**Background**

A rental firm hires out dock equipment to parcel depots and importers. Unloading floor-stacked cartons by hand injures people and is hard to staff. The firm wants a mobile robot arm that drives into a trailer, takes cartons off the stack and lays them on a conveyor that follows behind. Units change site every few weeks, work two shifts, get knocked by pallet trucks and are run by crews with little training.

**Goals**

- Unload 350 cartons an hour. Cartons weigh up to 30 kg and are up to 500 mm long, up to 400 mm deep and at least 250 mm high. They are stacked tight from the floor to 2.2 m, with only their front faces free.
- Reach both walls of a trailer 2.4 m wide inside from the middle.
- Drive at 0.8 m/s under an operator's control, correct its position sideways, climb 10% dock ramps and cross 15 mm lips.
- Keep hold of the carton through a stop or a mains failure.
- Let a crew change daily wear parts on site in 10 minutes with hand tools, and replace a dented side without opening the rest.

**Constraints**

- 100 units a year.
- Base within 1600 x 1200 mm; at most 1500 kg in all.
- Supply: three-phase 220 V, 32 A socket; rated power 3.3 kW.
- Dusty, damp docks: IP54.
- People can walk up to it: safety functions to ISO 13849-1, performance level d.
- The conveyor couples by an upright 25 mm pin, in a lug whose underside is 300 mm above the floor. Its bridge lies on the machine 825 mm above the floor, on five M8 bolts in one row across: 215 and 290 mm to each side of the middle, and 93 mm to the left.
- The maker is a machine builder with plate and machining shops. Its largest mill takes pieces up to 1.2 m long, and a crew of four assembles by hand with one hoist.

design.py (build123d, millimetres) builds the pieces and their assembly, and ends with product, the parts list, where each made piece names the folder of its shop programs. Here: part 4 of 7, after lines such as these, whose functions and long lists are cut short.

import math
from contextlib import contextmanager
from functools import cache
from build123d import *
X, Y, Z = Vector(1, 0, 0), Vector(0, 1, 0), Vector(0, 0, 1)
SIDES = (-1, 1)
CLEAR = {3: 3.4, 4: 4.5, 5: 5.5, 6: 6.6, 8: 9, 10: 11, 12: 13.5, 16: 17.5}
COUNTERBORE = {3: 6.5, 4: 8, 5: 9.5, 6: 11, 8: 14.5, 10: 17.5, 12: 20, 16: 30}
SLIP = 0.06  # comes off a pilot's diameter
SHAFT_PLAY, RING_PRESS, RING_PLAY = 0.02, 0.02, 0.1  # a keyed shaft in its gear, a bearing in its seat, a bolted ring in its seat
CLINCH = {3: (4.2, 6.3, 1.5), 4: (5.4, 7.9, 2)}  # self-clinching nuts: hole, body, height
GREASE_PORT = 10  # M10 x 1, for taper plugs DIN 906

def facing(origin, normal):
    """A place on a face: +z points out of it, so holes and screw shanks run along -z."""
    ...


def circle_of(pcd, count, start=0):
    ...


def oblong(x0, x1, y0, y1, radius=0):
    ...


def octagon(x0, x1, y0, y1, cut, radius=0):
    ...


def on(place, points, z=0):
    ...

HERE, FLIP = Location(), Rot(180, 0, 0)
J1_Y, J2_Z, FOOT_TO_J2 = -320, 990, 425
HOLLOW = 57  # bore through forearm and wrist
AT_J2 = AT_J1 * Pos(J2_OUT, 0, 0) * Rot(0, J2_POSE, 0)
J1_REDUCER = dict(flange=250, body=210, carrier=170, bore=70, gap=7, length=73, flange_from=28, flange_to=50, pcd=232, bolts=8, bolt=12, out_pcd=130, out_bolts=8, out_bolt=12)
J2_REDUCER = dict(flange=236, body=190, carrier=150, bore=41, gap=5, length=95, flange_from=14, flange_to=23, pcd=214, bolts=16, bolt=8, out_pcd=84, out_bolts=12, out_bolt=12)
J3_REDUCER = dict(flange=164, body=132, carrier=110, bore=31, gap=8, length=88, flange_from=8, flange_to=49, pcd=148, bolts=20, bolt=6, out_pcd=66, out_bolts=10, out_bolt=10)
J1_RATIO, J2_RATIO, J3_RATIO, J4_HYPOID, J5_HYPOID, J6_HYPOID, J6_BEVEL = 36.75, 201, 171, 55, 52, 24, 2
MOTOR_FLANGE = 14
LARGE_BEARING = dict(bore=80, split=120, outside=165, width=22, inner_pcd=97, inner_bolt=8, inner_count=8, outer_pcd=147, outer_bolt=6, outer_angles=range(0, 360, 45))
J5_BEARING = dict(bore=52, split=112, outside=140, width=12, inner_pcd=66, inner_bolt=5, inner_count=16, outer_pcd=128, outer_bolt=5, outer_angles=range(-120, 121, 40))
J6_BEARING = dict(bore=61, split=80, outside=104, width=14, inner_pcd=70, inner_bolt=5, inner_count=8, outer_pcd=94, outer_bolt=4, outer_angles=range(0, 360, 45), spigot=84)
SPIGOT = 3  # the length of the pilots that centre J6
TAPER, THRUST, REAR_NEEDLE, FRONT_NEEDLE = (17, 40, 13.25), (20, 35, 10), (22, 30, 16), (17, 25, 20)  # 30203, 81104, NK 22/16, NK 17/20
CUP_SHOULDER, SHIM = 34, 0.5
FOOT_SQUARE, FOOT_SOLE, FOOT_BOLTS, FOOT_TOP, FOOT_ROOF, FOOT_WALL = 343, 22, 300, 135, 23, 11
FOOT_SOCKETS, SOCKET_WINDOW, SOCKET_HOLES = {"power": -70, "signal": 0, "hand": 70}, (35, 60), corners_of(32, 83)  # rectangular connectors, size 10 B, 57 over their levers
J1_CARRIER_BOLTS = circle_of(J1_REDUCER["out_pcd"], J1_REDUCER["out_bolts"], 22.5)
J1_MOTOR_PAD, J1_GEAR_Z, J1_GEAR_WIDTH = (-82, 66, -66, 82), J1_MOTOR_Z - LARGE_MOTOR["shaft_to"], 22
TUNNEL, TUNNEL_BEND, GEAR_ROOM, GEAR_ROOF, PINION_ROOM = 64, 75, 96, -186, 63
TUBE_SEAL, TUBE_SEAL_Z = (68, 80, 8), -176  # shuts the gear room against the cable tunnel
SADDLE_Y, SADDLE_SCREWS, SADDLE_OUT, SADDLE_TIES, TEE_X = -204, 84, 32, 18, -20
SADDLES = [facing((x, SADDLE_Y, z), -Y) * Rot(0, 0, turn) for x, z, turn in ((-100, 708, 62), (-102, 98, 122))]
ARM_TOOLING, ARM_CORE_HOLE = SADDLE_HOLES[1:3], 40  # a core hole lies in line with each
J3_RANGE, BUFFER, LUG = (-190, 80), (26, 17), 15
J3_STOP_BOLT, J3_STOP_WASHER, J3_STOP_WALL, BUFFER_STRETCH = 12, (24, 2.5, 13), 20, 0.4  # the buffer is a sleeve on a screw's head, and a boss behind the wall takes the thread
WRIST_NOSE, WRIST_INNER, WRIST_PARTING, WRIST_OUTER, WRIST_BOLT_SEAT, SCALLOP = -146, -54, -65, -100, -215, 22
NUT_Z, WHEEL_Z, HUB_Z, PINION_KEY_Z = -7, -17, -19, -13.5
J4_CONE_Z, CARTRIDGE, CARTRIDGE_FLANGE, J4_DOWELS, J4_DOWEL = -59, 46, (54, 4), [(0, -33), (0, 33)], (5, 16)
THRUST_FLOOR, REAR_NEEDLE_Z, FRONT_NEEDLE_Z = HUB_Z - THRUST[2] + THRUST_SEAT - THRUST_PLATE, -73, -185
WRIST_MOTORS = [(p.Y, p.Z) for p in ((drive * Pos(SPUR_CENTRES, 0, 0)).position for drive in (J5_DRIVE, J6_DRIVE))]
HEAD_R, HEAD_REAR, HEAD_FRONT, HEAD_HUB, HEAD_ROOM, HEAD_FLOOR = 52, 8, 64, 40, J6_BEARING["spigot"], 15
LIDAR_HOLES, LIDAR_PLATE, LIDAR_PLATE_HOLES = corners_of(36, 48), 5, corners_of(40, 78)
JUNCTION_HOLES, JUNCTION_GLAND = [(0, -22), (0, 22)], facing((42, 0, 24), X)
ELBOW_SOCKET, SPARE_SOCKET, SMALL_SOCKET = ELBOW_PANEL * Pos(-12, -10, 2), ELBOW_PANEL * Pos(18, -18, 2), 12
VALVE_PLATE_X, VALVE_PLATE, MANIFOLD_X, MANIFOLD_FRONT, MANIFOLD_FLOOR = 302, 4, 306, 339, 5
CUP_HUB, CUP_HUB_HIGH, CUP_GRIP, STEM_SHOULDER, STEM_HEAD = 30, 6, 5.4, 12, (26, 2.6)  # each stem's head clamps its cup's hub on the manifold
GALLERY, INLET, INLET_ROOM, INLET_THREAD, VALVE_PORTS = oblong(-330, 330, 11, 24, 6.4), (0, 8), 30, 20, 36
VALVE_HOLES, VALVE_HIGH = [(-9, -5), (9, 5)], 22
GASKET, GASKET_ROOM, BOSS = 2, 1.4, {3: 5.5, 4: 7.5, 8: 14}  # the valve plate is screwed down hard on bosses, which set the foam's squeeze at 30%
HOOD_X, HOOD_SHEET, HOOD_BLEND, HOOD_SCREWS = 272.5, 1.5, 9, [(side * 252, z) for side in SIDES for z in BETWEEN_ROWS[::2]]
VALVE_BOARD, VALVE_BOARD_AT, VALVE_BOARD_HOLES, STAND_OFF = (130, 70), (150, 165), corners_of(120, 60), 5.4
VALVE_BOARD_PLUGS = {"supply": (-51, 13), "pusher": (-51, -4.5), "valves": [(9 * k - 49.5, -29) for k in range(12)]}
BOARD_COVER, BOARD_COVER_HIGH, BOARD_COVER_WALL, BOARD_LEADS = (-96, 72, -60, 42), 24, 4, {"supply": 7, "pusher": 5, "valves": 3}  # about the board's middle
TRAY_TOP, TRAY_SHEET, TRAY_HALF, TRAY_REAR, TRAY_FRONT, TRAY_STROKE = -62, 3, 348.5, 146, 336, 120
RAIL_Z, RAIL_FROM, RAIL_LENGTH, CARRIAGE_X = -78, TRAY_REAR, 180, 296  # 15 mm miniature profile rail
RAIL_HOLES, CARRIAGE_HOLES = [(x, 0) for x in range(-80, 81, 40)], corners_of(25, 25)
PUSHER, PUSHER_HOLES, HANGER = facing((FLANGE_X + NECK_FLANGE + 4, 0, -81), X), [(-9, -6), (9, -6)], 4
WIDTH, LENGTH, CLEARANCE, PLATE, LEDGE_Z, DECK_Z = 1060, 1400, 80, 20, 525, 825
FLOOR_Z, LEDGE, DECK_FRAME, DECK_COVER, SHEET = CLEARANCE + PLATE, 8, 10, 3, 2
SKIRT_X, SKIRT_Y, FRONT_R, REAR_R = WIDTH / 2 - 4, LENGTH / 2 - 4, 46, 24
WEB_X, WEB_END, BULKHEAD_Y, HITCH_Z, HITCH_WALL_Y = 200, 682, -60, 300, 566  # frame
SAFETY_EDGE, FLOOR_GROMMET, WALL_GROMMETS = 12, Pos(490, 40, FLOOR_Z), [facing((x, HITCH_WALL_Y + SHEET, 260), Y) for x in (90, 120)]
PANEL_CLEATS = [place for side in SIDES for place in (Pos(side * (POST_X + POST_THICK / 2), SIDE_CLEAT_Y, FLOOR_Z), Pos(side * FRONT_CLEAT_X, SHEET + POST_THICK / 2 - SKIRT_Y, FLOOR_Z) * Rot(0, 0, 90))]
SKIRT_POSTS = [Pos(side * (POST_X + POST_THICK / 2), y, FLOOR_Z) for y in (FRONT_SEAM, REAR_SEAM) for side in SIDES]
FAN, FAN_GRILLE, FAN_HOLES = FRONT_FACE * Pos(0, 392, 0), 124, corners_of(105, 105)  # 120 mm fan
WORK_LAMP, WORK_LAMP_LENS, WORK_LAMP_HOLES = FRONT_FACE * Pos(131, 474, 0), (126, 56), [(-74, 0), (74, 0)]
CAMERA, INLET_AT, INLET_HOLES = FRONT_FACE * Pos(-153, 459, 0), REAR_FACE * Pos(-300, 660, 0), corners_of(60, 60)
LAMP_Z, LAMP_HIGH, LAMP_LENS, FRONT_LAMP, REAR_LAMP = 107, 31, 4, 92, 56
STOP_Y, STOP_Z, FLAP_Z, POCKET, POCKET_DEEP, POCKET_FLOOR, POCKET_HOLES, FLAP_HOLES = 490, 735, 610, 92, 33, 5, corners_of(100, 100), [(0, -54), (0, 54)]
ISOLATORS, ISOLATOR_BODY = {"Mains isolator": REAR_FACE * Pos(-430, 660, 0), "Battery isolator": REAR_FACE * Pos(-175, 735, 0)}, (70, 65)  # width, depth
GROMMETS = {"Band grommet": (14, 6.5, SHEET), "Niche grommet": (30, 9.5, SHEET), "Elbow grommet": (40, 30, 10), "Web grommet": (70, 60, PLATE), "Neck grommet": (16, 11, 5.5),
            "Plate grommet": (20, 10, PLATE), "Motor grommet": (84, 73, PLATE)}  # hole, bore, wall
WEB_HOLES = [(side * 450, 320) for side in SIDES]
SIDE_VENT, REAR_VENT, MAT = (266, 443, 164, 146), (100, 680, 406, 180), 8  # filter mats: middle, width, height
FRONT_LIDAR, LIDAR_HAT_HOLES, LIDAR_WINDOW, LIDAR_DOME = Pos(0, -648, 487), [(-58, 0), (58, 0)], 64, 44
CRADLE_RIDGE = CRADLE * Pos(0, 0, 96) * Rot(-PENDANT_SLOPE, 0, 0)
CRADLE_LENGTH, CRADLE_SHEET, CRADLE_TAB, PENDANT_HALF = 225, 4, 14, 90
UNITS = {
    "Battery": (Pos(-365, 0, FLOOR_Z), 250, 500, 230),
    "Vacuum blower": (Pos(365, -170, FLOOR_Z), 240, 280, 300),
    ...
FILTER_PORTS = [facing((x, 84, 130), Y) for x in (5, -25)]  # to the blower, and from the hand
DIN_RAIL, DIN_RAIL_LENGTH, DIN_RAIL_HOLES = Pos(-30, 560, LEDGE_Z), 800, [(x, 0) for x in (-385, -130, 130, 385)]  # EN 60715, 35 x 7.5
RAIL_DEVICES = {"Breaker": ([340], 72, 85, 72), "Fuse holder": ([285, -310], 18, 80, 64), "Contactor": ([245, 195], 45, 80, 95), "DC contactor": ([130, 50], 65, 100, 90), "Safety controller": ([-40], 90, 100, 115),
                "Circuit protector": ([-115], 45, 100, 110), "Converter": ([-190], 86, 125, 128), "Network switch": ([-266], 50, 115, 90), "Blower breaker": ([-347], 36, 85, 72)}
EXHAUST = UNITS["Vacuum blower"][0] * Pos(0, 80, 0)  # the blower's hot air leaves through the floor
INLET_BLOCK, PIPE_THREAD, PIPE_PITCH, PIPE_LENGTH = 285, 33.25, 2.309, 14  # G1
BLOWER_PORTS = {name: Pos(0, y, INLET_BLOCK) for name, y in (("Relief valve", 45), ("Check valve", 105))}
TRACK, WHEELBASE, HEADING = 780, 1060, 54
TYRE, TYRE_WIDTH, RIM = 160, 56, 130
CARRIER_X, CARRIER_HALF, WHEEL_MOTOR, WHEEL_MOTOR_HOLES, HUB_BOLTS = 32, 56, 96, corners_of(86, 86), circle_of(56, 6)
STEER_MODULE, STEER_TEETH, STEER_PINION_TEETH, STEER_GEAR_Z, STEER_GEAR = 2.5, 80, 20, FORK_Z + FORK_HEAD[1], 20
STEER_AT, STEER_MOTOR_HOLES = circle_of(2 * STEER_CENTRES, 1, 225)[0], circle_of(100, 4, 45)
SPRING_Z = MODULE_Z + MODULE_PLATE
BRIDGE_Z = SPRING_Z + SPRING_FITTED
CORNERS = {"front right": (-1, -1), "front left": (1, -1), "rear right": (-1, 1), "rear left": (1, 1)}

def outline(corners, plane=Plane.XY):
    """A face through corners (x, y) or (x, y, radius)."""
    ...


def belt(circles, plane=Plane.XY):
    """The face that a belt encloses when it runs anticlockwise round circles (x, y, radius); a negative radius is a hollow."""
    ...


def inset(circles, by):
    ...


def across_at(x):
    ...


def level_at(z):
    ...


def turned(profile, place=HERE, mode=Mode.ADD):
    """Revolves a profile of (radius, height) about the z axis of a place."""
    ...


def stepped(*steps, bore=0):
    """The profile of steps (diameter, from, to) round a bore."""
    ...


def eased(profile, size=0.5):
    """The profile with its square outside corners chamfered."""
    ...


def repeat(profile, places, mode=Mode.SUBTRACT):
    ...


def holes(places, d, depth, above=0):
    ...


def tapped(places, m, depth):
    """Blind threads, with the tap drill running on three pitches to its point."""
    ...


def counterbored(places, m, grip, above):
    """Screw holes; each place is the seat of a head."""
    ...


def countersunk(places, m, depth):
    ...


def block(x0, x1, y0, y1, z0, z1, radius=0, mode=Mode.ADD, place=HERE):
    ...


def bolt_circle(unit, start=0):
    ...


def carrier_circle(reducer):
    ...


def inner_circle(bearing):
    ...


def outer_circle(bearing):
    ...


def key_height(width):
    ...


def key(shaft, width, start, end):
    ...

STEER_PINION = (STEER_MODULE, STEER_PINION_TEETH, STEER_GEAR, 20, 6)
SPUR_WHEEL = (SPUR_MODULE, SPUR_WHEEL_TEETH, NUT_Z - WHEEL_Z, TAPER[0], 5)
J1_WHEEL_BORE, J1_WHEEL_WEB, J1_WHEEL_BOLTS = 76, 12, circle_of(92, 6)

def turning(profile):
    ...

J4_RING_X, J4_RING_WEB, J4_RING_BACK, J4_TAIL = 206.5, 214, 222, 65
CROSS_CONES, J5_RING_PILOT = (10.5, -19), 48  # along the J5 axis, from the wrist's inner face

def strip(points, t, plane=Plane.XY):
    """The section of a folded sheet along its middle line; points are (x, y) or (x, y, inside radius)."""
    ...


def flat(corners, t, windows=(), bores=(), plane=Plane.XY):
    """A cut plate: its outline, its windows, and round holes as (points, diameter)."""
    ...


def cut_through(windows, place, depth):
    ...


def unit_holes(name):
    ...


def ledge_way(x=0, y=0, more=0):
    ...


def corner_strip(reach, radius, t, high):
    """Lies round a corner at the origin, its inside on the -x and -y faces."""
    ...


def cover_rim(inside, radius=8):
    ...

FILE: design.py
def lead_ways(name):
    """Where the leads of these plugs lie on the gasket, under the rim of the board's cover."""
    z = (GASKET + GASKET_ROOM + BOARD_LEADS[name]) / 2
    if name == "valves":
        return [upright((x, BOARD_COVER[2], z), X, -Y) for x, _ in VALVE_BOARD_PLUGS[name]]
    return [upright((BOARD_COVER[0], VALVE_BOARD_PLUGS[name][1], z), -Y, -X)]


def make_board_cover():
    """Keeps dust and water from the valve board. Its posts bear on the board, and its rim presses each lead into the foam."""
    roof = BOARD_COVER_HIGH - 2
    with BuildPart() as cover:
        extrude(outline(cover_rim(0), level_at(GASKET_ROOM)), BOARD_COVER_HIGH - GASKET_ROOM, dir=Z)
        extrude(outline(cover_rim(BOARD_COVER_WALL)), roof, dir=Z, mode=Mode.SUBTRACT)
        repeat(stepped((6.5, SPACER + 1.6, roof)), on(HERE, VALVE_BOARD_HOLES), Mode.ADD)
        holes(on(Pos(0, 0, BOARD_COVER_HIGH), VALVE_BOARD_HOLES), CLEAR[3], BOARD_COVER_HIGH)
        for name, d in BOARD_LEADS.items():
            r = d / 2 + 0.1
            for place in lead_ways(name):
                cut_through([[(-r, -d), (r, -d), (r, r, r), (-r, r, r)]], place, BOARD_COVER_WALL + 1)
    return cover.part


def make_board_gasket():
    """Closed-cell EPDM with an adhesive back."""
    return flat(cover_rim(-1), GASKET, [cover_rim(BOARD_COVER_WALL + 1)])


# ================================================================ bought parts: fasteners, bearings and seals
CAP, BUTTON, SUNK = "ISO4762", "ISO7380", "ISO10642"
CAP_HEAD = {3: 5.5, 4: 7, 5: 8.5, 6: 10, 8: 13, 10: 16, 12: 18, 16: 24}
BUTTON_HEAD = {3: 5.7, 4: 7.6, 5: 9.5, 6: 10.5, 8: 14}


def hexagon(across, start, end, mode=Mode.ADD):
    extrude(outline(circle_of(across / math.cos(math.pi / 6), 6), level_at(start)), end - start, dir=Z, mode=mode)


def screw(kind, m, length):
    r = m / 2
    head = {CAP: lambda: [(r, 0), (CAP_HEAD[m] / 2, 0), (CAP_HEAD[m] / 2, m)],
            BUTTON: lambda: [(r, 0), (BUTTON_HEAD[m] / 2, 0), (BUTTON_HEAD[m] / 2, 0.1 * m), (0.42 * m, 0.55 * m)],
            SUNK: lambda: [(r, -0.62 * m), (1.12 * m, 0)]}[kind]()
    top = head[-1][1]
    with BuildPart() as part:
        turned([(0, -length), (r, -length), *head, (0, top)])
        hexagon((0.8 if kind == CAP else 0.6) * m, top - 0.4 * m, top, Mode.SUBTRACT)
    return part.part


def nut(m, across, height):
    with BuildPart() as part:
        hexagon(across, 0, height)
        holes([Pos(0, 0, height)], m, height)
    return part.part


def lock_nut():
    """ISO 10511, M4."""
    with BuildPart() as part:
        hexagon(7, 0, 3.2)
        turned(stepped((6.6, 3.2, 5)))
        holes([Pos(0, 0, 5)], 4, 5)
    return part.part


def clinch_nut(m):
    hole, body, height = CLINCH[m]
    return turning(stepped((hole, -0.9, 0), (body, 0, height), bore=m))


def grease_plug():
    with BuildPart() as plug:
        turned(stepped((GREASE_PORT, -8, 0)))
        hexagon(5, -4, 0, Mode.SUBTRACT)
    return plug.part


def rod(d, length, bore=0):
    return turning(stepped((d, 0, length), bore=bore))


def taper_cone():
    """With its rollers; its back face lies at 0."""
    return turning([(TAPER[0] / 2, 0), (13, 0), (18, 2.5), (15.4, 12), (TAPER[0] / 2, 12)])


def taper_cup():
    _, outside, width = TAPER
    return turning([(18.3, width - 11), (outside / 2, width - 11), (outside / 2, width), (15.3, width)])


def thrust_washer(ring):
    """The shaft washer lies at 0; the housing washer is drawn with the rollers."""
    bore, outside, width = THRUST
    return rod(outside - 0.4, 2.75, bore) if ring == "shaft" else turning(stepped((outside - 1, 2.75, width - 2.75), (outside, width - 2.75, width), bore=bore + 1))


def needle_bearing(bore, outside, width):
    return turning(eased(stepped((outside, 0, width), bore=bore + SHAFT_PLAY), 0.3))


SHIMS = {"Shim 17": (TAPER[0], 24), "Shim 20": (THRUST[0], 28)}  # DIN 988: bore, outside


def shim(name):
    bore, outside = SHIMS[name]
    return rod(outside, SHIM, bore + 0.05)


def shaft_nut():
    """KM 2."""
    with BuildPart() as part:
        turned(eased(stepped((25, 0, 5), bore=15), 0.4))
        for turn in range(0, 360, 90):
            block(10.5, 13, -2, 2, 0, 5, mode=Mode.SUBTRACT, place=Rot(0, 0, turn))
    return part.part


def ring_seat(bearing):
    """The height of the screw seats in the outer ring."""
    return bearing["width"] - bearing["outer_bolt"] - 0.5


def roller_outer_ring(bearing):
    with BuildPart() as ring:
        pilot = [(bearing["spigot"] - SHAFT_PLAY, -SPIGOT, 0)] if "spigot" in bearing else []
        turned(eased(stepped(*pilot, (bearing["outside"] - SHAFT_PLAY, 0, bearing["width"]), bore=bearing["split"] + 0.4), 0.3))
        counterbored(on(Pos(0, 0, ring_seat(bearing)), outer_circle(bearing)), bearing["outer_bolt"], bearing["width"], bearing["width"])
    return ring.part


def roller_inner_ring(bearing):
    with BuildPart() as ring:
        turned(eased(stepped((bearing["split"], 0, bearing["width"]), bore=bearing["bore"]), 0.4))
        holes(on(Pos(0, 0, bearing["width"]), inner_circle(bearing)), CLEAR[bearing["inner_bolt"]], bearing["width"])
    return ring.part


def lip_seal(shaft, outside, width):
    a, b = shaft / 2, outside / 2
    k = min(1, (b - a) / 7)
    return turning([(a + 2 * k, 0), (b, 0), (b, width), (b - 1.5 * k, width), (b - 1.5 * k, 2 * k), (a + 3.5 * k, 2 * k), (a + 2 * k, width - k), (a, width - 2 * k)])


def o_ring(bore, cord):
    with BuildPart() as ring:
        Torus((bore + cord) / 2, cord / 2)
    return ring.part


def core_bung():
    """Its ribs are 1 mm larger than the hole."""
    r = ARM_CORE_HOLE / 2
    ribs = [point for z in (-9, -6, -3) for point in ((r - 0.8, z), (r + 0.5, z + 2), (r - 0.8, z + 2))]
    return turning([(r - 4, -9), *ribs, (r - 0.8, 0), (r + 3, 0), (r + 3, 2, 1), (0, 2), (0, -1), (r - 4, -1)])


PINION_KEY = (SPUR_WHEEL[4], 10)  # DIN 6885: width and height, length


def parallel_key(shaft=0, middle=0, mode=Mode.ADD):
    """As it lies on +x of a shaft."""
    width, length = PINION_KEY
    top = shaft / 2 + key_height(width)
    block(top - width, top, -width / 2, width / 2, middle - length / 2, middle + length / 2, mode=mode)


def pinion_key():
    with BuildPart() as part:
        parallel_key()
    return part.part


def spline(start, end, play=0, mode=Mode.ADD):
    """DIN 5480, 17 x 1 with 15 teeth; the flanks are drawn straight."""
    tooth = ((14.8, -9), (16.8, -3), (16.8, 3), (14.8, 9))
    extrude(outline([circle_of(d + play, 1, 24 * k + angle)[0] for k in range(15) for d, angle in tooth], level_at(start)), end - start, dir=Z, mode=mode)


# ================================================================ bought parts: drives
SEAL_WIDTH, O_CORD, INPUT_FROM, INPUT_TO, SLEEVE, SLEEVE_FROM = 9, 3, 45, 103, 106, 41
SLEEVE_TOP = J1_GEAR_Z + FOOT_TO_J2 - FOOT_TOP
TUBE_TOP = TUBE_SEAL_Z - 0.5 + FOOT_TO_J2 - FOOT_TOP
CASE_SEAT = {"J1": J1_REDUCER["flange_from"], "J2": J2_REDUCER["flange_from"], "J3": 15}  # where the heads of the screws bear
CARRIER_SEAT = {"J2": 81, "J3": 71}
REDUCERS = {"J1": J1_REDUCER, "J2": J2_REDUCER, "J3": J3_REDUCER}


def seal_of(reducer):
    return reducer["carrier"], reducer["carrier"] + 20, SEAL_WIDTH


def o_ring_of(reducer):
    return reducer["body"] - 5, O_CORD


def reducer_case(axis):
    r = REDUCERS[axis]
    body, groove = r["body"] - SLIP, r["flange_to"] + 8
    nose = [(body, r["gap"], r["flange_from"])] if r["gap"] < r["flange_from"] else []
    with BuildPart() as case:
        turned(stepped(*nose, (r["flange"], r["flange_from"], r["flange_to"]), (body, r["flange_to"], groove - 2), (o_ring_of(r)[0], groove - 2, groove + 2), (body, groove + 2, r["length"]), bore=r["carrier"] + 0.4))
        if axis == "J1":
            turned(stepped((r["carrier"] + 1, r["length"] - 3, r["length"]), bore=SLEEVE + 0.1))
        holes([Pos(0, 0, r["gap"] + SEAL_WIDTH)], seal_of(r)[1], SEAL_WIDTH)
        holes(on(Pos(0, 0, r["flange_to"]), bolt_circle(r)), CLEAR[r["bolt"]], r["flange_to"] - r["flange_from"])
        if CASE_SEAT[axis] > r["flange_from"]:
            holes(on(Pos(0, 0, CASE_SEAT[axis]), bolt_circle(r)), COUNTERBORE[r["bolt"]], CASE_SEAT[axis])
    return case.part


def reducer_carrier(axis):
    r = REDUCERS[axis]
    with BuildPart() as carrier:
        turned(eased(stepped((r["carrier"] - SLIP, 0, r["length"] - 3.5 * (axis == "J1")), bore=r["bore"]), 0.4))
        if axis == "J1":
            holes([Pos(0, 0, r["length"])], SLEEVE + 8.4, r["length"] - SLEEVE_FROM + 0.1)
            turned(eased(stepped((r["bore"] + 1, 0, SLEEVE_FROM - 1), (TUBE_SEAL[0], SLEEVE_FROM - 1, TUBE_TOP), bore=TUNNEL), 0.7))  # the centre tube keeps the cables off the fast input
            tapped([p * FLIP for p in on(HERE, J1_CARRIER_BOLTS)], r["out_bolt"], 20)
        else:
            turned(stepped((r["bore"] + 1, INPUT_FROM - 6, INPUT_FROM - 0.1), bore=r["bore"] - 10))
            counterbored([p * Pos(0, 0, CARRIER_SEAT[axis]) for p in on(HERE, carrier_circle(r))], r["out_bolt"], CARRIER_SEAT[axis], 20)
    return carrier.part


def reducer_sleeve():
    with BuildPart() as sleeve:
        turned(stepped((SLEEVE + 8, SLEEVE_FROM, J1_REDUCER["length"] - 3.1), (SLEEVE, J1_REDUCER["length"] - 3.1, SLEEVE_TOP), (J1_WHEEL_BORE - SLIP, SLEEVE_TOP, SLEEVE_TOP + 4), bore=J1_REDUCER["bore"]))
        tapped(on(Pos(0, 0, SLEEVE_TOP), J1_WHEEL_BOLTS), 6, 16)
    return sleeve.part


def reducer_input(reducer, motor):
    socket = INPUT_TO - motor["shaft_to"] + motor["collar_to"] - 1
    with BuildPart() as gear:
        turned(stepped((reducer["bore"] - 0.4, INPUT_FROM, INPUT_TO)))
        holes([Pos(0, 0, INPUT_TO)], motor["shaft"], INPUT_TO - socket)
        block(0, motor["shaft"] / 2 + key_height(motor["key"]) + 0.2, -motor["key"] / 2, motor["key"] / 2, socket, INPUT_TO, mode=Mode.SUBTRACT)
    return gear.part


def stack_of(motor):
    """Where the rotor's room begins and ends, and where the brake begins."""
    return 0.12 * motor["length"], 0.68 * motor["length"], 0.76 * motor["length"]


def motor_section(motor):
    half = motor["square"] / 2
    return outline(octagon(-half, half, -half, half, motor["chamfer"], 3)) if "chamfer" in motor else Face(Wire.make_circle(half))


def motor_stator(motor):
    half, (start, end, brake) = motor["square"] / 2, stack_of(motor)
    with BuildPart() as stator:
        extrude(motor_section(motor), brake, dir=Z)
        turned(stepped((motor["pilot"] - SLIP, -4, 0)))
        if "chamfer" in motor:
            block(-half, half, -half, half, 0, MOTOR_FLANGE, 11)
            holes(on(Pos(0, 0, MOTOR_FLANGE), bolt_circle(motor)), CLEAR[motor["bolt"]], MOTOR_FLANGE)
        else:
            tapped([p * FLIP for p in on(HERE, bolt_circle(motor))], motor["bolt"], 9)
        turned(stepped((motor["collar"] + 0.1, -4, start), (1.1 * half + 1, start, end), (motor["collar"] + 0.1, end, brake)), mode=Mode.SUBTRACT)
    return stator.part


SHAFT_SHORT, STEER_END_BOLT = 0.3, 6  # a shaft ends inside its pinion, so that the washer clamps
END_WASHERS = {4: (14, 1), 6: (28, 2), 8: (32, 2)}  # screw: outside, thickness


def shaft_end(pinion_face):
    """The place of a shaft's centre thread."""
    return [Pos(0, 0, pinion_face + SHAFT_SHORT) * FLIP]


def motor_rotor(motor):
    start, end, _ = stack_of(motor)
    with BuildPart() as rotor:
        turned(stepped((motor["shaft"] - SHAFT_PLAY, SHAFT_SHORT - motor["shaft_to"], -motor["collar_to"]), (motor["collar"], -motor["collar_to"], start + 0.5), (0.55 * motor["square"], start + 0.5, end - 0.5), (motor["collar"], end - 0.5, motor["length"] + 8)))
        key(motor["shaft"], motor["key"], 1 - motor["shaft_to"], -motor["collar_to"] - 1)
        tapped(shaft_end(-motor["shaft_to"]), motor["end_bolt"], 2.5 * motor["end_bolt"])
    return rotor.part


SOCKET_SIDE, J1_MOTOR_TURN, J3_MOTOR_TURN = Rot(0, 0, -45), Rot(0, 0, 90), Rot(0, 0, -90)  # the sockets stand on a chamfer; these two motors are turned so that theirs lie free


def motor_plug(motor):
    """The mouth of the power socket; on the small motors, brake and encoder share it."""
    half = motor["square"] / 2
    return SOCKET_SIDE * facing((0, half + 50, motor["length"] - 55), -Z) if "chamfer" in motor else Pos(-half - 3.5, 0, motor["length"] - 5)


def brake_plug(motor):
    return SOCKET_SIDE * facing((-32, motor["square"] / 2 + 12, motor["length"] - 48), -Z)


def encoder_plug(motor):
    return SOCKET_SIDE * facing((0, 59, motor["length"] + 19), Y)


def motor_brake(motor):
    half, start, end = motor["square"] / 2, stack_of(motor)[2], motor["length"]
    with BuildPart() as brake:
        extrude(level_at(start) * motor_section(motor), end - start, dir=Z)
        if "chamfer" in motor:
            block(-19, 19, half - 2, half + 18, end - 36, end - 2, 3, place=SOCKET_SIDE)
            turned(eased(stepped((26, half + 18, half + 66)), 3), SOCKET_SIDE * facing((0, 0, end - 18), Y))
            turned(eased(stepped((30, -40, -22), (24, -22, 0)), 2), motor_plug(motor))
            block(-40, -15, half + 4, half + 17, end - 28, end - 10, 3, place=SOCKET_SIDE)
            turned(eased(stepped((16, -30, 0)), 1.5), brake_plug(motor))
        else:
            block(-4.5, 5, -7, 7, -18, 0, 2, place=motor_plug(motor))
        holes([Pos(0, 0, end)], motor["collar"] + 0.1, end - start)
    return brake.part


def motor_encoder(motor):
    r, start = min(0.43 * motor["square"], 43), motor["length"]
    with BuildPart() as cap:
        turned([(0, start + 9), (motor["collar"] / 2 + 0.5, start + 9), (motor["collar"] / 2 + 0.5, start), (r, start), (r - 2, start + motor["cap"], 4), (0, start + motor["cap"])])
        if "chamfer" in motor:
            extrude(level_at(start) * motor_section(motor), 5, dir=Z)
            holes([Pos(0, 0, start + 9)], motor["collar"] + 1, 9)
            turned(stepped((16, -22, 0)), encoder_plug(motor))
    return cap.part


# Hypoid pinions along their drive's axis: where the head begins and ends, and its diameter.
HYPOID_PINIONS = {"J4": (-68, -96, 18), "J5": (-191, -207, 16), "J6": (-210, -228, 15)}
J5_RING, J6_RING, CROSS_NUT = (-18, -12), (-42, -35), -48  # along the J5 axis, from the wrist's inner face
BEVEL_TOE, BEVEL_HEEL, NUT_THREAD = 34, 41, 15
THRUST_COLLAR = THRUST_FLOOR - THRUST[2] - SHIM


def hypoid_pinion(axis):
    heel, toe, d = HYPOID_PINIONS[axis]
    if axis == "J4":
        collar = J4_CONE_Z - SHIM
        shaft = [(15, heel, collar - 3.5), (22, collar - 3.5, collar), (TAPER[0], collar, NUT_Z - 0.5)]
    else:
        journal = FRONT_NEEDLE_Z - 2, FRONT_NEEDLE_Z + FRONT_NEEDLE[2] + 2
        shaft = [(14, heel, journal[0]), (FRONT_NEEDLE[0], *journal), (REAR_NEEDLE[0], journal[1], THRUST_COLLAR - 6), (28, THRUST_COLLAR - 6, THRUST_COLLAR), (THRUST[0], THRUST_COLLAR, HUB_Z), (TAPER[0], HUB_Z, NUT_Z - 0.5)]
    with BuildPart() as pinion:
        turned([(0, toe), (0.4 * d, toe), (d / 2, heel), *stepped(*shaft, (NUT_THREAD, NUT_Z - 0.5, -1))[1:]])
        parallel_key(TAPER[0], PINION_KEY_Z, Mode.SUBTRACT)
    return pinion.part


def j4_ring_gear():
    with BuildPart() as ring:
        turned([(40, J4_RING_WEB), (58, J4_RING_WEB), (58, J4_RING_X + 2), (82, J4_RING_X), (82, J4_RING_BACK), (40, J4_RING_BACK)])
        holes(on(Pos(0, 0, J4_RING_BACK), inner_circle(LARGE_BEARING)), CLEAR[8], J4_RING_BACK - J4_RING_WEB)
    return ring.part


def j5_ring_gear():
    face, back = J5_RING
    with BuildPart() as ring:
        turned([(J5_RING_PILOT / 2, face), (57, face), (57, back - 0.5), (54, back - 0.5), (54, back), (J5_RING_PILOT / 2, back)])
        countersunk([p * FLIP for p in on(Pos(0, 0, face), inner_circle(J5_BEARING))], 5, back - face)
    return ring.part


def j6_ring_gear():
    (back, face), hub = J6_RING, CROSS_CONES[1] - SHIM
    with BuildPart() as ring:
        turned([(0, back), (42, back), (42, face), (29, face - 1), (29, face - 2), (14, face - 2), (14, hub), (0, hub)])
        spline(back, hub, 2 * SHAFT_PLAY, Mode.SUBTRACT)
    return ring.part


def bevel_pinion():
    toe, heel = (-WRIST_INNER - y for y in (BEVEL_TOE, BEVEL_HEEL))
    back, shoulder = CROSS_CONES[0] + SHIM, CROSS_CONES[1] - SHIM + 0.2
    with BuildPart() as pinion:
        turned([*stepped((12, CROSS_NUT - 1, shoulder), (TAPER[0], shoulder, back))[:-1], (18, back), (BEVEL_HEEL / J6_BEVEL - 0.5, heel), (BEVEL_TOE / J6_BEVEL - 0.5, toe), (0, toe)])
        spline(J6_RING[0] + 0.5, shoulder)
    return pinion.part


def bevel_wheel():
    toe, heel = (r / J6_BEVEL - HEAD_FRONT for r in (BEVEL_TOE, BEVEL_HEEL))
    pilot = (J6_BEARING["bore"] - SHAFT_PLAY) / 2
    with BuildPart() as wheel:
        turned([(HOLLOW / 2, toe), (BEVEL_TOE, toe), (BEVEL_HEEL, heel), (BEVEL_HEEL, heel + 3), (39.5, heel + 5), (39.5, 0), (pilot, 0), (pilot, SPIGOT), (HOLLOW / 2, SPIGOT)])
        tapped(on(HERE, inner_circle(J6_BEARING)), 5, 12)
    return wheel.part


WHEEL_FLANGE_X, WHEEL_MOTOR_END, HUB_WEB = CARRIER_X + PLATE, 125, (-20, -12)


def wheel_motor():
    with BuildPart() as motor:
        turned(eased(stepped((WHEEL_MOTOR, -3, WHEEL_MOTOR_END - 20), (WHEEL_MOTOR - 16, WHEEL_MOTOR_END - 20, WHEEL_MOTOR_END)), 2))
        block(-CARRIER_HALF, CARRIER_HALF, -CARRIER_HALF, CARRIER_HALF, WHEEL_FLANGE_X, WHEEL_FLANGE_X + 8, 14)
        holes(on(Pos(0, 0, WHEEL_FLANGE_X + 8), WHEEL_MOTOR_HOLES), CLEAR[8], 8)
        holes([Pos(0, 0, 40)], 30.1, 43)
    return motor.part


def wheel_motor_output():
    with BuildPart() as output:
        turned(stepped((30 - SLIP, HUB_WEB[0] + 2, HUB_WEB[1]), (80, HUB_WEB[1], -3.5), (30, -3.5, 39.5)))
        holes(on(Pos(0, 0, -3.5), HUB_BOLTS), 8, -3.5 - HUB_WEB[1])
    return output.part


def wheel_centre():
    half, r = TYRE_WIDTH / 2, RIM / 2
    with BuildPart() as centre:
        turned([(15, HUB_WEB[0]), (56, HUB_WEB[0], 3), (59, -half), (r, -half), (r, half), (59, half), (58, HUB_WEB[1], 3), (15, HUB_WEB[1])])
        holes(on(Pos(0, 0, HUB_WEB[1]), HUB_BOLTS), CLEAR[8], 8)
    return centre.part


def tyre():
    half, r = TYRE_WIDTH / 2, RIM / 2
    return turning([(r, -half), (TYRE / 2, -half, 7), (TYRE / 2, half, 7), (r, half)])


STEER_MOTOR_LENGTH, STEER_FLANGE = 180, 10


def steering_motor():
    with BuildPart() as motor:
        turned(eased(stepped((60, -5, 0), (80, 0, 58), (72, 58, STEER_MOTOR_LENGTH)), 1.5))
        block(-45, 45, -45, 45, 0, STEER_FLANGE, 8)
        holes(on(Pos(0, 0, STEER_FLANGE), STEER_MOTOR_HOLES), CLEAR[6], STEER_FLANGE)
        holes([Pos(0, 0, 40)], 28.1, 45)
    return motor.part


def steering_motor_output():
    _, _, width, bore, key_width = STEER_PINION
    end = STEER_GEAR_Z - SPRING_Z
    with BuildPart() as output:
        turned(stepped((bore - SHAFT_PLAY, end + SHAFT_SHORT, end + width), (28, end + width, 39.5)))
        key(bore, key_width, end + 1, end + width - 1)
        tapped(shaft_end(end), STEER_END_BOLT, 2.5 * STEER_END_BOLT)
    return output.part


# ================================================================ bought parts: hand
PUSHER_LENGTH, PISTON_FROM, PISTON = 186, 10, 12
PUSHER_ROD_END = TRAY_FRONT - TRAY_SHEET - PUSHER.position.X
RAIL_HIGH, CARRIAGE_TOP, CUP_ORIFICE, INLET_STUD, SPACER_STUD = 10, 16, 2.5, 11, 12
SPACER, HOOD_SPACER = 8, VALVE_PLATE_X - HOOD_X - HOOD_SHEET


def pusher_case():
    with BuildPart() as case:
        block(-15, 15, -13, 13, 0, PUSHER_LENGTH, 3)
        turned(stepped((14.2, PISTON_FROM, PISTON_FROM + PISTON + TRAY_STROKE), (10.1, PISTON_FROM + PISTON + TRAY_STROKE, PUSHER_LENGTH)), mode=Mode.SUBTRACT)
        tapped([p * FLIP for p in on(HERE, PUSHER_HOLES)], 4, 8)
    return case.part


def pusher_rod():
    with BuildPart() as part:
        turned(stepped((14, PISTON_FROM, PISTON_FROM + PISTON), (10, PISTON_FROM + PISTON, PUSHER_ROD_END)))
        tapped([Pos(0, 0, PUSHER_ROD_END)], 6, 12)
    return part.part


def rail_section(play=0):
    half = [(7.5 + play, 0), (7.5 + play, 5.8), (6.3 + play, 7), (7.5 + play, 8.2), (7.5 + play, RAIL_HIGH + play)]
    return half + [(-y, z) for y, z in half[::-1]]


def rail():
    with BuildPart() as part:
        extrude(outline(rail_section(), across_at(-RAIL_LENGTH / 2)), RAIL_LENGTH, dir=X)
        holes(on(Pos(0, 0, RAIL_HIGH), RAIL_HOLES), 4, RAIL_HIGH)
    return part.part


def carriage():
    with BuildPart() as part:
        block(-29.4, 29.4, -16, 16, 4, CARRIAGE_TOP)
        extrude(outline(rail_section(0.03), across_at(-30)), 60, dir=X, mode=Mode.SUBTRACT)
        tapped(on(Pos(0, 0, CARRIAGE_TOP), CARRIAGE_HOLES), 3, 4)
    return part.part


def cup_stem():
    """A hollow screw; its shoulder sets the hub's squeeze at 10%. Its orifice keeps a cup that hangs over the carton's edge from spoiling the zone's vacuum."""
    top = CUP_GRIP + STEM_HEAD[1]
    with BuildPart() as stem:
        turned(eased(stepped((10, -MANIFOLD_FLOOR, 0), (STEM_SHOULDER, 0, CUP_GRIP), (STEM_HEAD[0], CUP_GRIP, top), bore=CUP_ORIFICE), 0.3))
        hexagon(6, 1, top, Mode.SUBTRACT)
    return stem.part


def hose_barb():
    with BuildPart() as barb:
        turned(stepped((INLET_THREAD, -INLET_STUD, 0), (25, 0, 6), (19, 6, 36), bore=15))
    return barb.part


def valve():
    with BuildPart() as part:
        block(-13, 13, -28, 28, 0, VALVE_HIGH, 2)
        holes(on(Pos(0, 0, 16), [(0, side * VALVE_PORTS / 2) for side in SIDES]), 12, 16)
        block(-5, 5, -VALVE_PORTS / 2, VALVE_PORTS / 2, 6, 16, mode=Mode.SUBTRACT)
        holes(on(Pos(0, 0, VALVE_HIGH), VALVE_HOLES), CLEAR[3], VALVE_HIGH)
    return part.part


def hood_spacer():
    with BuildPart() as spacer:
        hexagon(7, 0, HOOD_SPACER)
        turned(stepped((4, -SPACER_STUD, 0)))
        tapped([Pos(0, 0, HOOD_SPACER)], 4, 9)
    return spacer.part


def stand_off():
    """Blind, so that no air passes it."""
    with BuildPart() as part:
        turned(stepped((STAND_OFF, -VALVE_PLATE, SPACER)))
        tapped([Pos(0, 0, SPACER)], 3, 6)
    return part.part


# ================================================================ bought parts: electrics
LIDAR, LIDAR_BASE, LIDAR_HIGH = 65, 36, 60
LIDAR_PLUG = facing((LIDAR / 2 + 6, 0, 14), X)
STOP_THREAD, SOCKET_FLANGE, SOCKET_HOOD, FITTING_FLANGE = 22, 4.5, 85, 4
LEVER, LEVER_HALF = [(20, 16, 7), (50, 40, 4), (22, 38, 6)], 28.5  # a socket's lever: pivot, grip and the hood's pin


def unit(name):
    _, width, length, height = UNITS[name]
    with BuildPart() as box:
        block(-width / 2, width / 2, -length / 2 - 22, length / 2 + 22, 0, 3, 4)
        if name == "Vacuum blower":
            block(-70, 70, -length / 2, length / 2, 3, 70, 10)
            turned(eased(stepped((width, -length / 2, -40), (150, -40, length / 2)), 12), facing((0, 0, height - width / 2), Y))
            block(-40, 40, -length / 2, 100, 70, 120)
            block(-26, 26, 15, 135, height - width / 2, INLET_BLOCK, 6)
            holes([UNITS[name][0].inverse() * EXHAUST * FLIP], 42, 50)
            holes(BLOWER_PORTS.values(), PIPE_THREAD, PIPE_LENGTH + 4)
        elif name == "Safety scanner":
            block(-width / 2, width / 2, -length / 2, length / 2, 3, 48, 8)
            turned([(0, 48), (34, 48), (42, height - 6), (42, height, 2), (0, height)])
        elif name == "Vacuum filter":
            block(-width / 2, width / 2 - 45, -45, 45, 3, 50)
            turned(eased(stepped((length - 10, -width / 2, width / 2 - 40), (length, width / 2 - 40, width / 2)), 4), facing((0, 0, height - length / 2), X))
            repeat(stepped((25, -60, -24), (19, -24, 0)), FILTER_PORTS, Mode.ADD)
        else:
            block(-width / 2, width / 2, -length / 2, length / 2, 3, height, 6)
        holes([UNITS[name][0].inverse() * p for p in unit_holes(name)], CLEAR[6], 3)
    return box.part


def blower_valve(name):
    """The check valve ends in a barb for the 19 mm hose; the relief valve lets air in through its cap."""
    head = [(19, 46, 70)] if name == "Check valve" else [(34, 46, 62), (44, 62, 80)]
    with BuildPart() as part:
        turned(stepped((PIPE_THREAD, -PIPE_LENGTH, 0), (38, 0, 46), *head, bore=15))
        hexagon(41, 0, 12)
        holes([Pos(0, 0, 12)], 15, 12)
    return part.part


def safety_edge(front, corner):
    """It switches after 2 mm, and gives 6 mm more."""
    x, y = SKIRT_X + SAFETY_EDGE / 2, front * (SKIRT_Y + SAFETY_EDGE / 2)
    with BuildPart() as edge:
        extrude(strip([(-x, front), (-x, y, corner), (x, y, corner), (x, front)], SAFETY_EDGE, level_at(CLEARANCE)), PLATE, dir=Z)
    return edge.part


def din_section():
    return [(-17.5, 7), (-13, 7, 0.3), (-13, 0.5, 0.3), (13, 0.5, 0.3), (13, 7, 0.3), (17.5, 7)]

def din_rail():
    with BuildPart() as part:
        extrude(strip(din_section(), 1, across_at(-DIN_RAIL_LENGTH / 2)), DIN_RAIL_LENGTH, dir=X)
        holes(on(Pos(0, 0, 1), DIN_RAIL_HOLES), CLEAR[5], 1)
    return part.part


def rail_device(name):
    _, width, length, height = RAIL_DEVICES[name]
    with BuildPart() as device:
        block(-width / 2, width / 2, -length / 2, length / 2, 3, 0.7 * height, 2)
        block(-width / 2, width / 2, -22, 22, 0.7 * height, height, 2)
        claw = [(17.6, 3), (16.9, 6), (16.9, 6.5), (17.5, 6.5), (17.5, 22), (15.5, 22), (15.5, 7.5)]
        extrude(outline(claw + [(-y, z) for y, z in claw[::-1]], across_at(-width)), 2 * width, dir=X, mode=Mode.SUBTRACT)
        for side in SIDES:
            block(-width, width, *sorted((side * 19, side * 21)), 0, 22, mode=Mode.SUBTRACT)
    return device.part


LUG_END = facing((22, 0, 3), X)


def earth_lug():
    with BuildPart() as lug:
        extrude(belt([(0, 0, 6), (11, 0, 2.5)]), 1, dir=Z)
        turned(stepped((5.4, -13, 0)), LUG_END)
        holes([Pos(0, 0, 1)], 6.4, 1)
    return lug.part


def filter_mat(vent):
    return flat(oblong(-vent[2] / 2, vent[2] / 2, -vent[3] / 2, vent[3] / 2, 3), MAT)


def edge_trim():
    with BuildPart() as trim:
        for more, start, height in ((3, 0, 2.5), (0, -LEDGE, LEDGE), (0.8, -LEDGE - 2, 2)):
            extrude(outline(ledge_way(more=more), level_at(start)), height, dir=Z)
        cut_through([ledge_way(more=-2.5)], Pos(0, 0, 2.5), LEDGE + 5)
    return trim.part


def lidar_base():
    half = LIDAR / 2
    with BuildPart() as base:
        block(-half, half, -half, half, 0, 22, 6)
        turned([(0, 22), (half - 1, 22), (half - 6, LIDAR_BASE), (0, LIDAR_BASE)])
        for turn in range(0, 180, 15):
            block(-half + 1, half - 1, -0.8, 0.8, 22, LIDAR_BASE - 2, place=Rot(0, 0, turn))
        turned(stepped((13, -7, 0)), LIDAR_PLUG)
        tapped([p * FLIP for p in on(HERE, LIDAR_HOLES)], 3, 6)
    return base.part


def lidar_dome():
    return turning([(0, LIDAR_BASE), (LIDAR_DOME / 2, LIDAR_BASE), (LIDAR_DOME / 2, LIDAR_HIGH, 21), (0, LIDAR_HIGH)])


def stop_button():
    return turning([(0, -16), (STOP_THREAD / 2, -16), (STOP_THREAD / 2, 2), (15, 2), (15, 17), (20, 17), (20, 29, 5), (0, 31)])


def stop_guard():
    with BuildPart() as guard:
        extrude(belt([(0, 4, 27), (-17, -21, 8), (17, -21, 8)]), 24, dir=Z)
        extrude(belt([(0, 4, 23.5), (-14, -20, 5.5), (14, -20, 5.5)], level_at(2)), 24, dir=Z, mode=Mode.SUBTRACT)
        block(-40, 40, -12, 12, 12, 25, mode=Mode.SUBTRACT)
        holes([Pos(0, 0, 2)], STOP_THREAD + 0.4, 2)
    return guard.part


def contact_block():
    with BuildPart() as part:
        block(-15, 15, -22, 22, -42, 0, 2)
        holes([HERE], STOP_THREAD, 15)
    return part.part


def isolator_handle():
    """The hole takes a padlock when it is off."""
    with BuildPart() as handle:
        turned(stepped((STOP_THREAD, -16, 0), (60, 0, 10)))
        block(-8, 8, -30, 30, 10, 30, 4)
        holes([facing((8, 19, 21), X)], 8, 16)
    return handle.part


def isolator():
    width, depth = ISOLATOR_BODY
    with BuildPart() as part:
        block(-width / 2, width / 2, -width / 2, width / 2, -depth, 0, 6)
        holes([HERE], STOP_THREAD, 15)
    return part.part


def fan():
    with BuildPart() as part:
        block(-60, 60, -60, 60, 0, FITTING_FLANGE, 6)
        turned(stepped((120, 0, 36)))
        holes([Pos(0, 0, 36)], 115, 36)
        turned(stepped((44, 4, 36)))
        for turn in (45, 135):
            block(-59, 59, -2.5, 2.5, 33, 36, place=Rot(0, 0, turn))
        for turn in range(7):
            block(19, 53, -15, 15, -0.8, 0.8, place=Pos(0, 0, 18) * Rot(0, 0, 360 * turn / 7) * Rot(42, 0, 0))
        holes(on(Pos(0, 0, FITTING_FLANGE), FAN_HOLES), CLEAR[4], FITTING_FLANGE)
    return part.part


def work_lamp():
    x, y = (size / 2 - 0.3 for size in WORK_LAMP_LENS)
    with BuildPart() as lamp:
        block(-x, x, -y, y, -SHEET - 3, 0, 5)
        block(-x - 5, x + 5, -y - 5, y + 5, 0, 28, 6)
        block(-82, 82, -10, 10, 0, FITTING_FLANGE, 4)
        holes(on(Pos(0, 0, FITTING_FLANGE), WORK_LAMP_HOLES), CLEAR[4], FITTING_FLANGE)
    return lamp.part


def camera():
    return turning([(0, -32), (25, -32), (25, 0), (29, 0), (27, 4), (21, 4), (19, 0), (13, 0), (8, 3.5), (0, 4)])


def mains_inlet():
    with BuildPart() as inlet:
        block(-38, 38, -38, 38, 0, FITTING_FLANGE, 6)
        turned(stepped((63, -60, 0)))
        holes([Pos(0, 0, FITTING_FLANGE)], 57, 48)
        repeat(stepped((6, -45, -14)), on(HERE, circle_of(30, 4)), Mode.ADD)
        countersunk(on(Pos(0, 0, FITTING_FLANGE), INLET_HOLES), 4, FITTING_FLANGE)
    return inlet.part


def service_flap():
    with BuildPart() as flap:
        block(-36, 36, -62, 62, 0, FITTING_FLANGE, 8)
        block(-29.5, 29.5, -44.5, 44.5, -24, 0, 6)
        block(-27, 27, -42, 42, FITTING_FLANGE - 1.5, FITTING_FLANGE, 5, Mode.SUBTRACT)
        countersunk(on(Pos(0, 0, FITTING_FLANGE), FLAP_HOLES), 4, FITTING_FLANGE)
    return flap.part


LED_STRIP = 3


def led_strip(reach, radius):
    return corner_strip(reach - LAMP_LENS - SHEET - LED_STRIP, radius - SHEET - LED_STRIP, LED_STRIP, LAMP_HIGH)


PENDANT = CRADLE_RIDGE * Pos(0, CRADLE_LENGTH - CRADLE_SHEET / 2, CRADLE_SHEET / 2)


def pendant():
    with BuildPart() as part:
        extrude(outline([(0, 0, 6), (0, 55, 14), (-280, 55, 14), (-280, 0, 14)], across_at(-PENDANT_HALF)), 2 * PENDANT_HALF, dir=X)
        block(-72, 72, -262, -140, 53, 55, 4, Mode.SUBTRACT)
        for x in range(-36, 61, 24):
            for y in range(-118, -25, 22):
                block(x - 9, x + 9, y - 8, y + 8, 55, 56.5)
    return part.part


def pendant_stop():
    return turning([(0, 0), (9, 0), (9, 7), (14, 7), (14, 15, 3), (0, 16)])


def foot_socket():
    """Its two levers are drawn shut over the hood's pins."""
    half, high = (size / 2 - 0.5 for size in SOCKET_WINDOW)
    with BuildPart() as socket:
        block(-21.7, 21.7, -46.5, 46.5, 0, SOCKET_FLANGE, 3)
        block(-half, half, -high, high, -16, 0, 3)
        block(-21.5, 21.5, -36.5, 36.5, SOCKET_FLANGE, SOCKET_HOOD, 5)
        for end in SIDES:
            lever = [(end * y, z, r) for y, z, r in LEVER][::end]
            for side in SIDES:
                extrude(belt(lever, across_at(side * LEVER_HALF)), 3, dir=-side * X)
            repeat(stepped((7, -LEVER_HALF, LEVER_HALF)), [facing((0, y, z), X) for y, z, _ in lever], Mode.ADD)
        holes(on(Pos(0, 0, SOCKET_FLANGE), SOCKET_HOLES), CLEAR[4], SOCKET_FLANGE)
    return socket.part


def junction_box():
    with BuildPart() as box:
        block(-32, 32, -36, 36, 0, 32, 5)
        block(-31, 31, -35, 35, 32, 44, 6)
        repeat(eased(stepped((20, -11, 0)), 2), [JUNCTION_GLAND, Rot(0, 0, 180) * JUNCTION_GLAND], Mode.ADD)
        tapped([p * FLIP for p in on(HERE, JUNCTION_HOLES)], 4, 8)
    return box.part


def elbow_socket():
    return turning(eased(stepped((STOP_THREAD, -14, 0), (28, 0, 22), (34, 22, 42)), 1.5))


def small_socket():
    return turning(eased(stepped((SMALL_SOCKET, -10, 0), (17, 0, 5), (15, 5, 32)), 1))


def buffer():
    """Stretched over the head of the stop screw, which takes the blow."""
    r, bore, high = BUFFER[0] / 2, (CAP_HEAD[J3_STOP_BOLT] - BUFFER_STRETCH) / 2, BUFFER[1] - J3_STOP_WASHER[1]
    return turning([(bore, 0), (r, 0), (r, high, 1), (bore, high)])


def grommet(name):
    d, bore, wall = GROMMETS[name]
    lip = [(d / 2 + 0.8, -wall), (d / 2 - 1, -wall - 3)]
    return turning([(bore / 2, 2.5), (d / 2 + 3, 2.5, 1), (d / 2 + 3, 0), (d / 2, 0), (d / 2, -wall), *lip, (bore / 2, lip[-1][1])])


def tube_cap(width, length):
    """Its ribs are drawn bent to the tube's bore."""
    with BuildPart() as cap:
        for inside, start, end, corner in ((0, 0, 4, 5), (4.5, -9, 0, 2), *((3, z, z + 1, 2) for z in (-9, -6, -3))):
            block(inside - width / 2, width / 2 - inside, inside - length / 2, length / 2 - inside, start, end, corner)
        block(6.5 - width / 2, width / 2 - 6.5, 6.5 - length / 2, length / 2 - 6.5, -9, 0, 1, Mode.SUBTRACT)
    return cap.part


BLACK_CABLE, HOSE, GREY_BUNDLE, BLACK_HIGH, GREY_HIGH, TIE, IN_LOOP, ON_ARM = 24, 25, 45, 17.5, 54, 1.5, 14, 37


def saddle_tie():
    loop = [(-12, 1, 1), (12, 1, 1), (0, GREY_HIGH, GREY_BUNDLE / 2 + 0.5)]
    with BuildPart() as tie:
        extrude(belt(inset(loop, -TIE), across_at(-4.5)), 9, dir=X)
        extrude(belt(loop, across_at(-4.5)), 9, dir=X, mode=Mode.SUBTRACT)
    return tie.part


TEE, TEE_HALF, TEE_BARB = AT_J2 * SADDLES[0] * Pos(TEE_X, SADDLE_OUT, GREY_HIGH), 24, 54
TEE_BRANCH, BRANCH_THREAD, BRANCH_PITCH, BRANCH_LENGTH = facing((0, 26, 0), Y), 9.73, 0.907, 8  # G1/8


def hose_tee():
    """Lies in the vacuum hose, under the two ties of the upper saddle."""
    collar = GREY_BUNDLE + 1
    with BuildPart() as tee:
        turned(stepped((19, -TEE_BARB, -TEE_HALF), (collar, -TEE_HALF, -12), (34, -12, 12), (collar, 12, TEE_HALF), (19, TEE_HALF, TEE_BARB)), facing((0, 0, 0), X))
        turned(stepped((22, -16, 0)), TEE_BRANCH)
        holes([facing((TEE_BARB, 0, 0), X)], 15, 2 * TEE_BARB)
        repeat(stepped((6, -26, -BRANCH_LENGTH - 1), (BRANCH_THREAD, -BRANCH_LENGTH - 1, 0)), [TEE_BRANCH])
    return tee.part


def vacuum_switch():
    """Screwed into the tee, between the filter and the valves, where it reads the vacuum that the cups hold."""
    with BuildPart() as part:
        turned(stepped((BRANCH_THREAD, -BRANCH_LENGTH, 0), (14, 0, 20)))
        hexagon(22, 0, 12)
        block(-16, 16, -16, 16, 20, 48, 3)
        block(-12, 12, -12, 12, 47, 48, 1, Mode.SUBTRACT)
        holes([FLIP * Pos(0, 0, BRANCH_LENGTH)], 4, BRANCH_LENGTH + 20)
    return part.part


# ================================================================ layout, in the order of assembly
PLACES, BODIES, JOINS, ORDER, SCREWS = {}, {"base": []}, [], [], {}
BENCHES = [ORDER]


def numbers(vector):
    return [round(v, 4) + 0.0 for v in vector]


def out_of(place):
    return Plane(place).z_dir


def along(frame, *way):
    return (frame * Pos(*way)).position - frame.position


def copy_of(name, place, body):
    PLACES.setdefault(name, []).append(place)
    BODIES.setdefault(body, []).append(f"{name}-{len(PLACES[name])}")
    return BODIES[body][-1]


def step(copies, way, travel):
    BENCHES[-1].append({"put": list(copies), "from": numbers(way), "travel": travel})
    return copies


def put(name, places, body, way=1, travel=60):
    """Copies come from a direction, or from their own +z (1) or -z (-1)."""
    steps = {}
    for place in places if isinstance(places, list) else [places]:
        steps.setdefault(tuple(numbers(way if isinstance(way, Vector) else out_of(place) * way)), []).append(copy_of(name, place, body))
    return [copy for way, copies in steps.items() for copy in step(copies, way, travel)]


def put_unit(parts, way=1, travel=60):
    """The parts (name, place, body) of one bought unit go in together."""
    return step([copy_of(*part) for part in parts], way if isinstance(way, Vector) else out_of(parts[0][1]) * way, travel)


def put_in_place(name, places, body, how):
    copies = [copy_of(name, place, body) for place in places]
    BENCHES[-1].append({"put": copies, "in_place": how})
    return copies


def screws(kind, m, length, places, body, travel=None, singly=False):
    name = {CAP: "Cap screw", BUTTON: "Button screw", SUNK: "Countersunk screw"}[kind] + f" M{m}x{length}"
    SCREWS[name] = (kind, m, length)
    batches = [[place] for place in places] if singly else [places]
    return [copy for batch in batches for copy in put(name, batch, body, travel=travel or length + 2)]


def join(kind, copies, *others):
    JOINS.extend([copy, other, kind] for copy in copies for group in others for other in group)
    return copies


def join_each(kind, copies, others):
    JOINS.extend([copy, other, kind] for copy, other in zip(copies, others))
    return copies


@contextmanager
def bench(name, way, travel):
    """What is put together aside, and then goes in as one."""
    BENCHES.append([])
    yield
    steps = BENCHES.pop()
    BENCHES[-1].append({"group": name, "steps": steps})
    step([f"@{name}"], way, travel)


def within(frame, places):
    return [frame * place for place in places]


def upright(origin, x_dir, z_dir):
    return Plane(origin, x_dir=x_dir, z_dir=z_dir).location


def meshing(angle, teeth):
    """Turns a gap of a pinion toward the wheel from whose centre it lies at this angle."""
    return Rot(0, 0, angle + 180 + 180 / teeth)


JOINTS, COUPLES, DRIVES, STOPS, SPRINGS = [], [], [], [], []


def joint(name, kind, parent, child, place, span=None, **more):
    JOINTS.append({"name": name, "type": kind, "on": parent, "moves": child, "at": numbers(place.position), "axis": numbers(out_of(place)), **({"range": span} if span else {}), **more})


def follower(body, parent, place, drive, ratio, between, **more):
    joint(body, "hinge", parent, body, place)
    COUPLES.append({"follows": body, "drive": drive, "ratio": ratio, "between": between, **more})


def drive(name, motor, rated, peak, speed, **more):
    DRIVES.append({"joint": name, "by": motor[:2], "rated": rated, "peak": peak, "speed": speed, "brake": True, **more})


def corner_plate(a, b, z, t):
    """A plate drawn for the rear left corner, turned or flipped into another."""
    return Pos(a * TRACK / 2, b * WHEELBASE / 2, z) * Rot(0, 0, 90 - 90 * a) * (HERE if a == b else Pos(0, 0, t) * FLIP)


def weld_frame():
    floor = put("Floor plate", Pos(0, 0, CLEARANCE), "base")
    webs = join("weld", put("Web", [upright((x, 0, FLOOR_Z), Y, X) for x in (-WEB_X - PLATE, WEB_X)], "base", Z), floor)
    join("weld", put("Bulkhead", upright((0, BULKHEAD_Y, FLOOR_Z), X, -Y), "base", Z, 430), floor, webs)
    wall = join("weld", put("Hitch wall", upright((0, HITCH_WALL_Y + SHEET, FLOOR_Z), X, -Y), "base", Z, 430), floor, webs)
    join("weld", put("Hitch plate", Pos(0, 0, HITCH_Z), "base", Y, 130), webs)
    housings = join("weld", put("Wheel housing", [corner_plate(a, b, FLOOR_Z, BRIDGE_Z - FLOOR_Z) for a, b in CORNERS.values()], "base", Z, 240), floor)
    posts = join("weld", put("Skirt post", SKIRT_POSTS, "base"), floor)
    join("weld", put("Panel cleat", PANEL_CLEATS, "base"), floor)
    bridges = put("Bridge plate", [corner_plate(a, b, BRIDGE_Z, PLATE) for a, b in CORNERS.values()], "base", Z, 240)
    for others in (posts, webs * 2, housings):
        join_each("weld", bridges, others)
    for side, web in zip(SIDES, webs):
        join("snap", put("Web grommet", [facing((side * (WEB_X + PLATE), y, FLOOR_Z + z), side * X) for y, z in WEB_HOLES], "base", 1, 30), [web])
    join("snap", put("Plate grommet", FLOOR_GROMMET, "base", 1, 30), floor)
    join("snap", put("Band grommet", WALL_GROMMETS, "base", 1, 10), wall)
    for end, name in zip(SIDES, ("Front", "Rear")):
        join("glue", put(f"{name} safety edge", HERE, "base", end * Y), floor)
    return dict(zip(CORNERS, bridges))


def fit_pinion(name, place, body, m):
    """Slides a pinion over the key of a motor's shaft, and draws it against the shoulder."""
    pinion = put(name, place, body, -1)
    put(f"End washer M{m}", place * FLIP, body, 1, 10)
    screws(BUTTON, m, 2 * m, [place * FLIP * Pos(0, 0, END_WASHERS[m][1])], body)
    return pinion
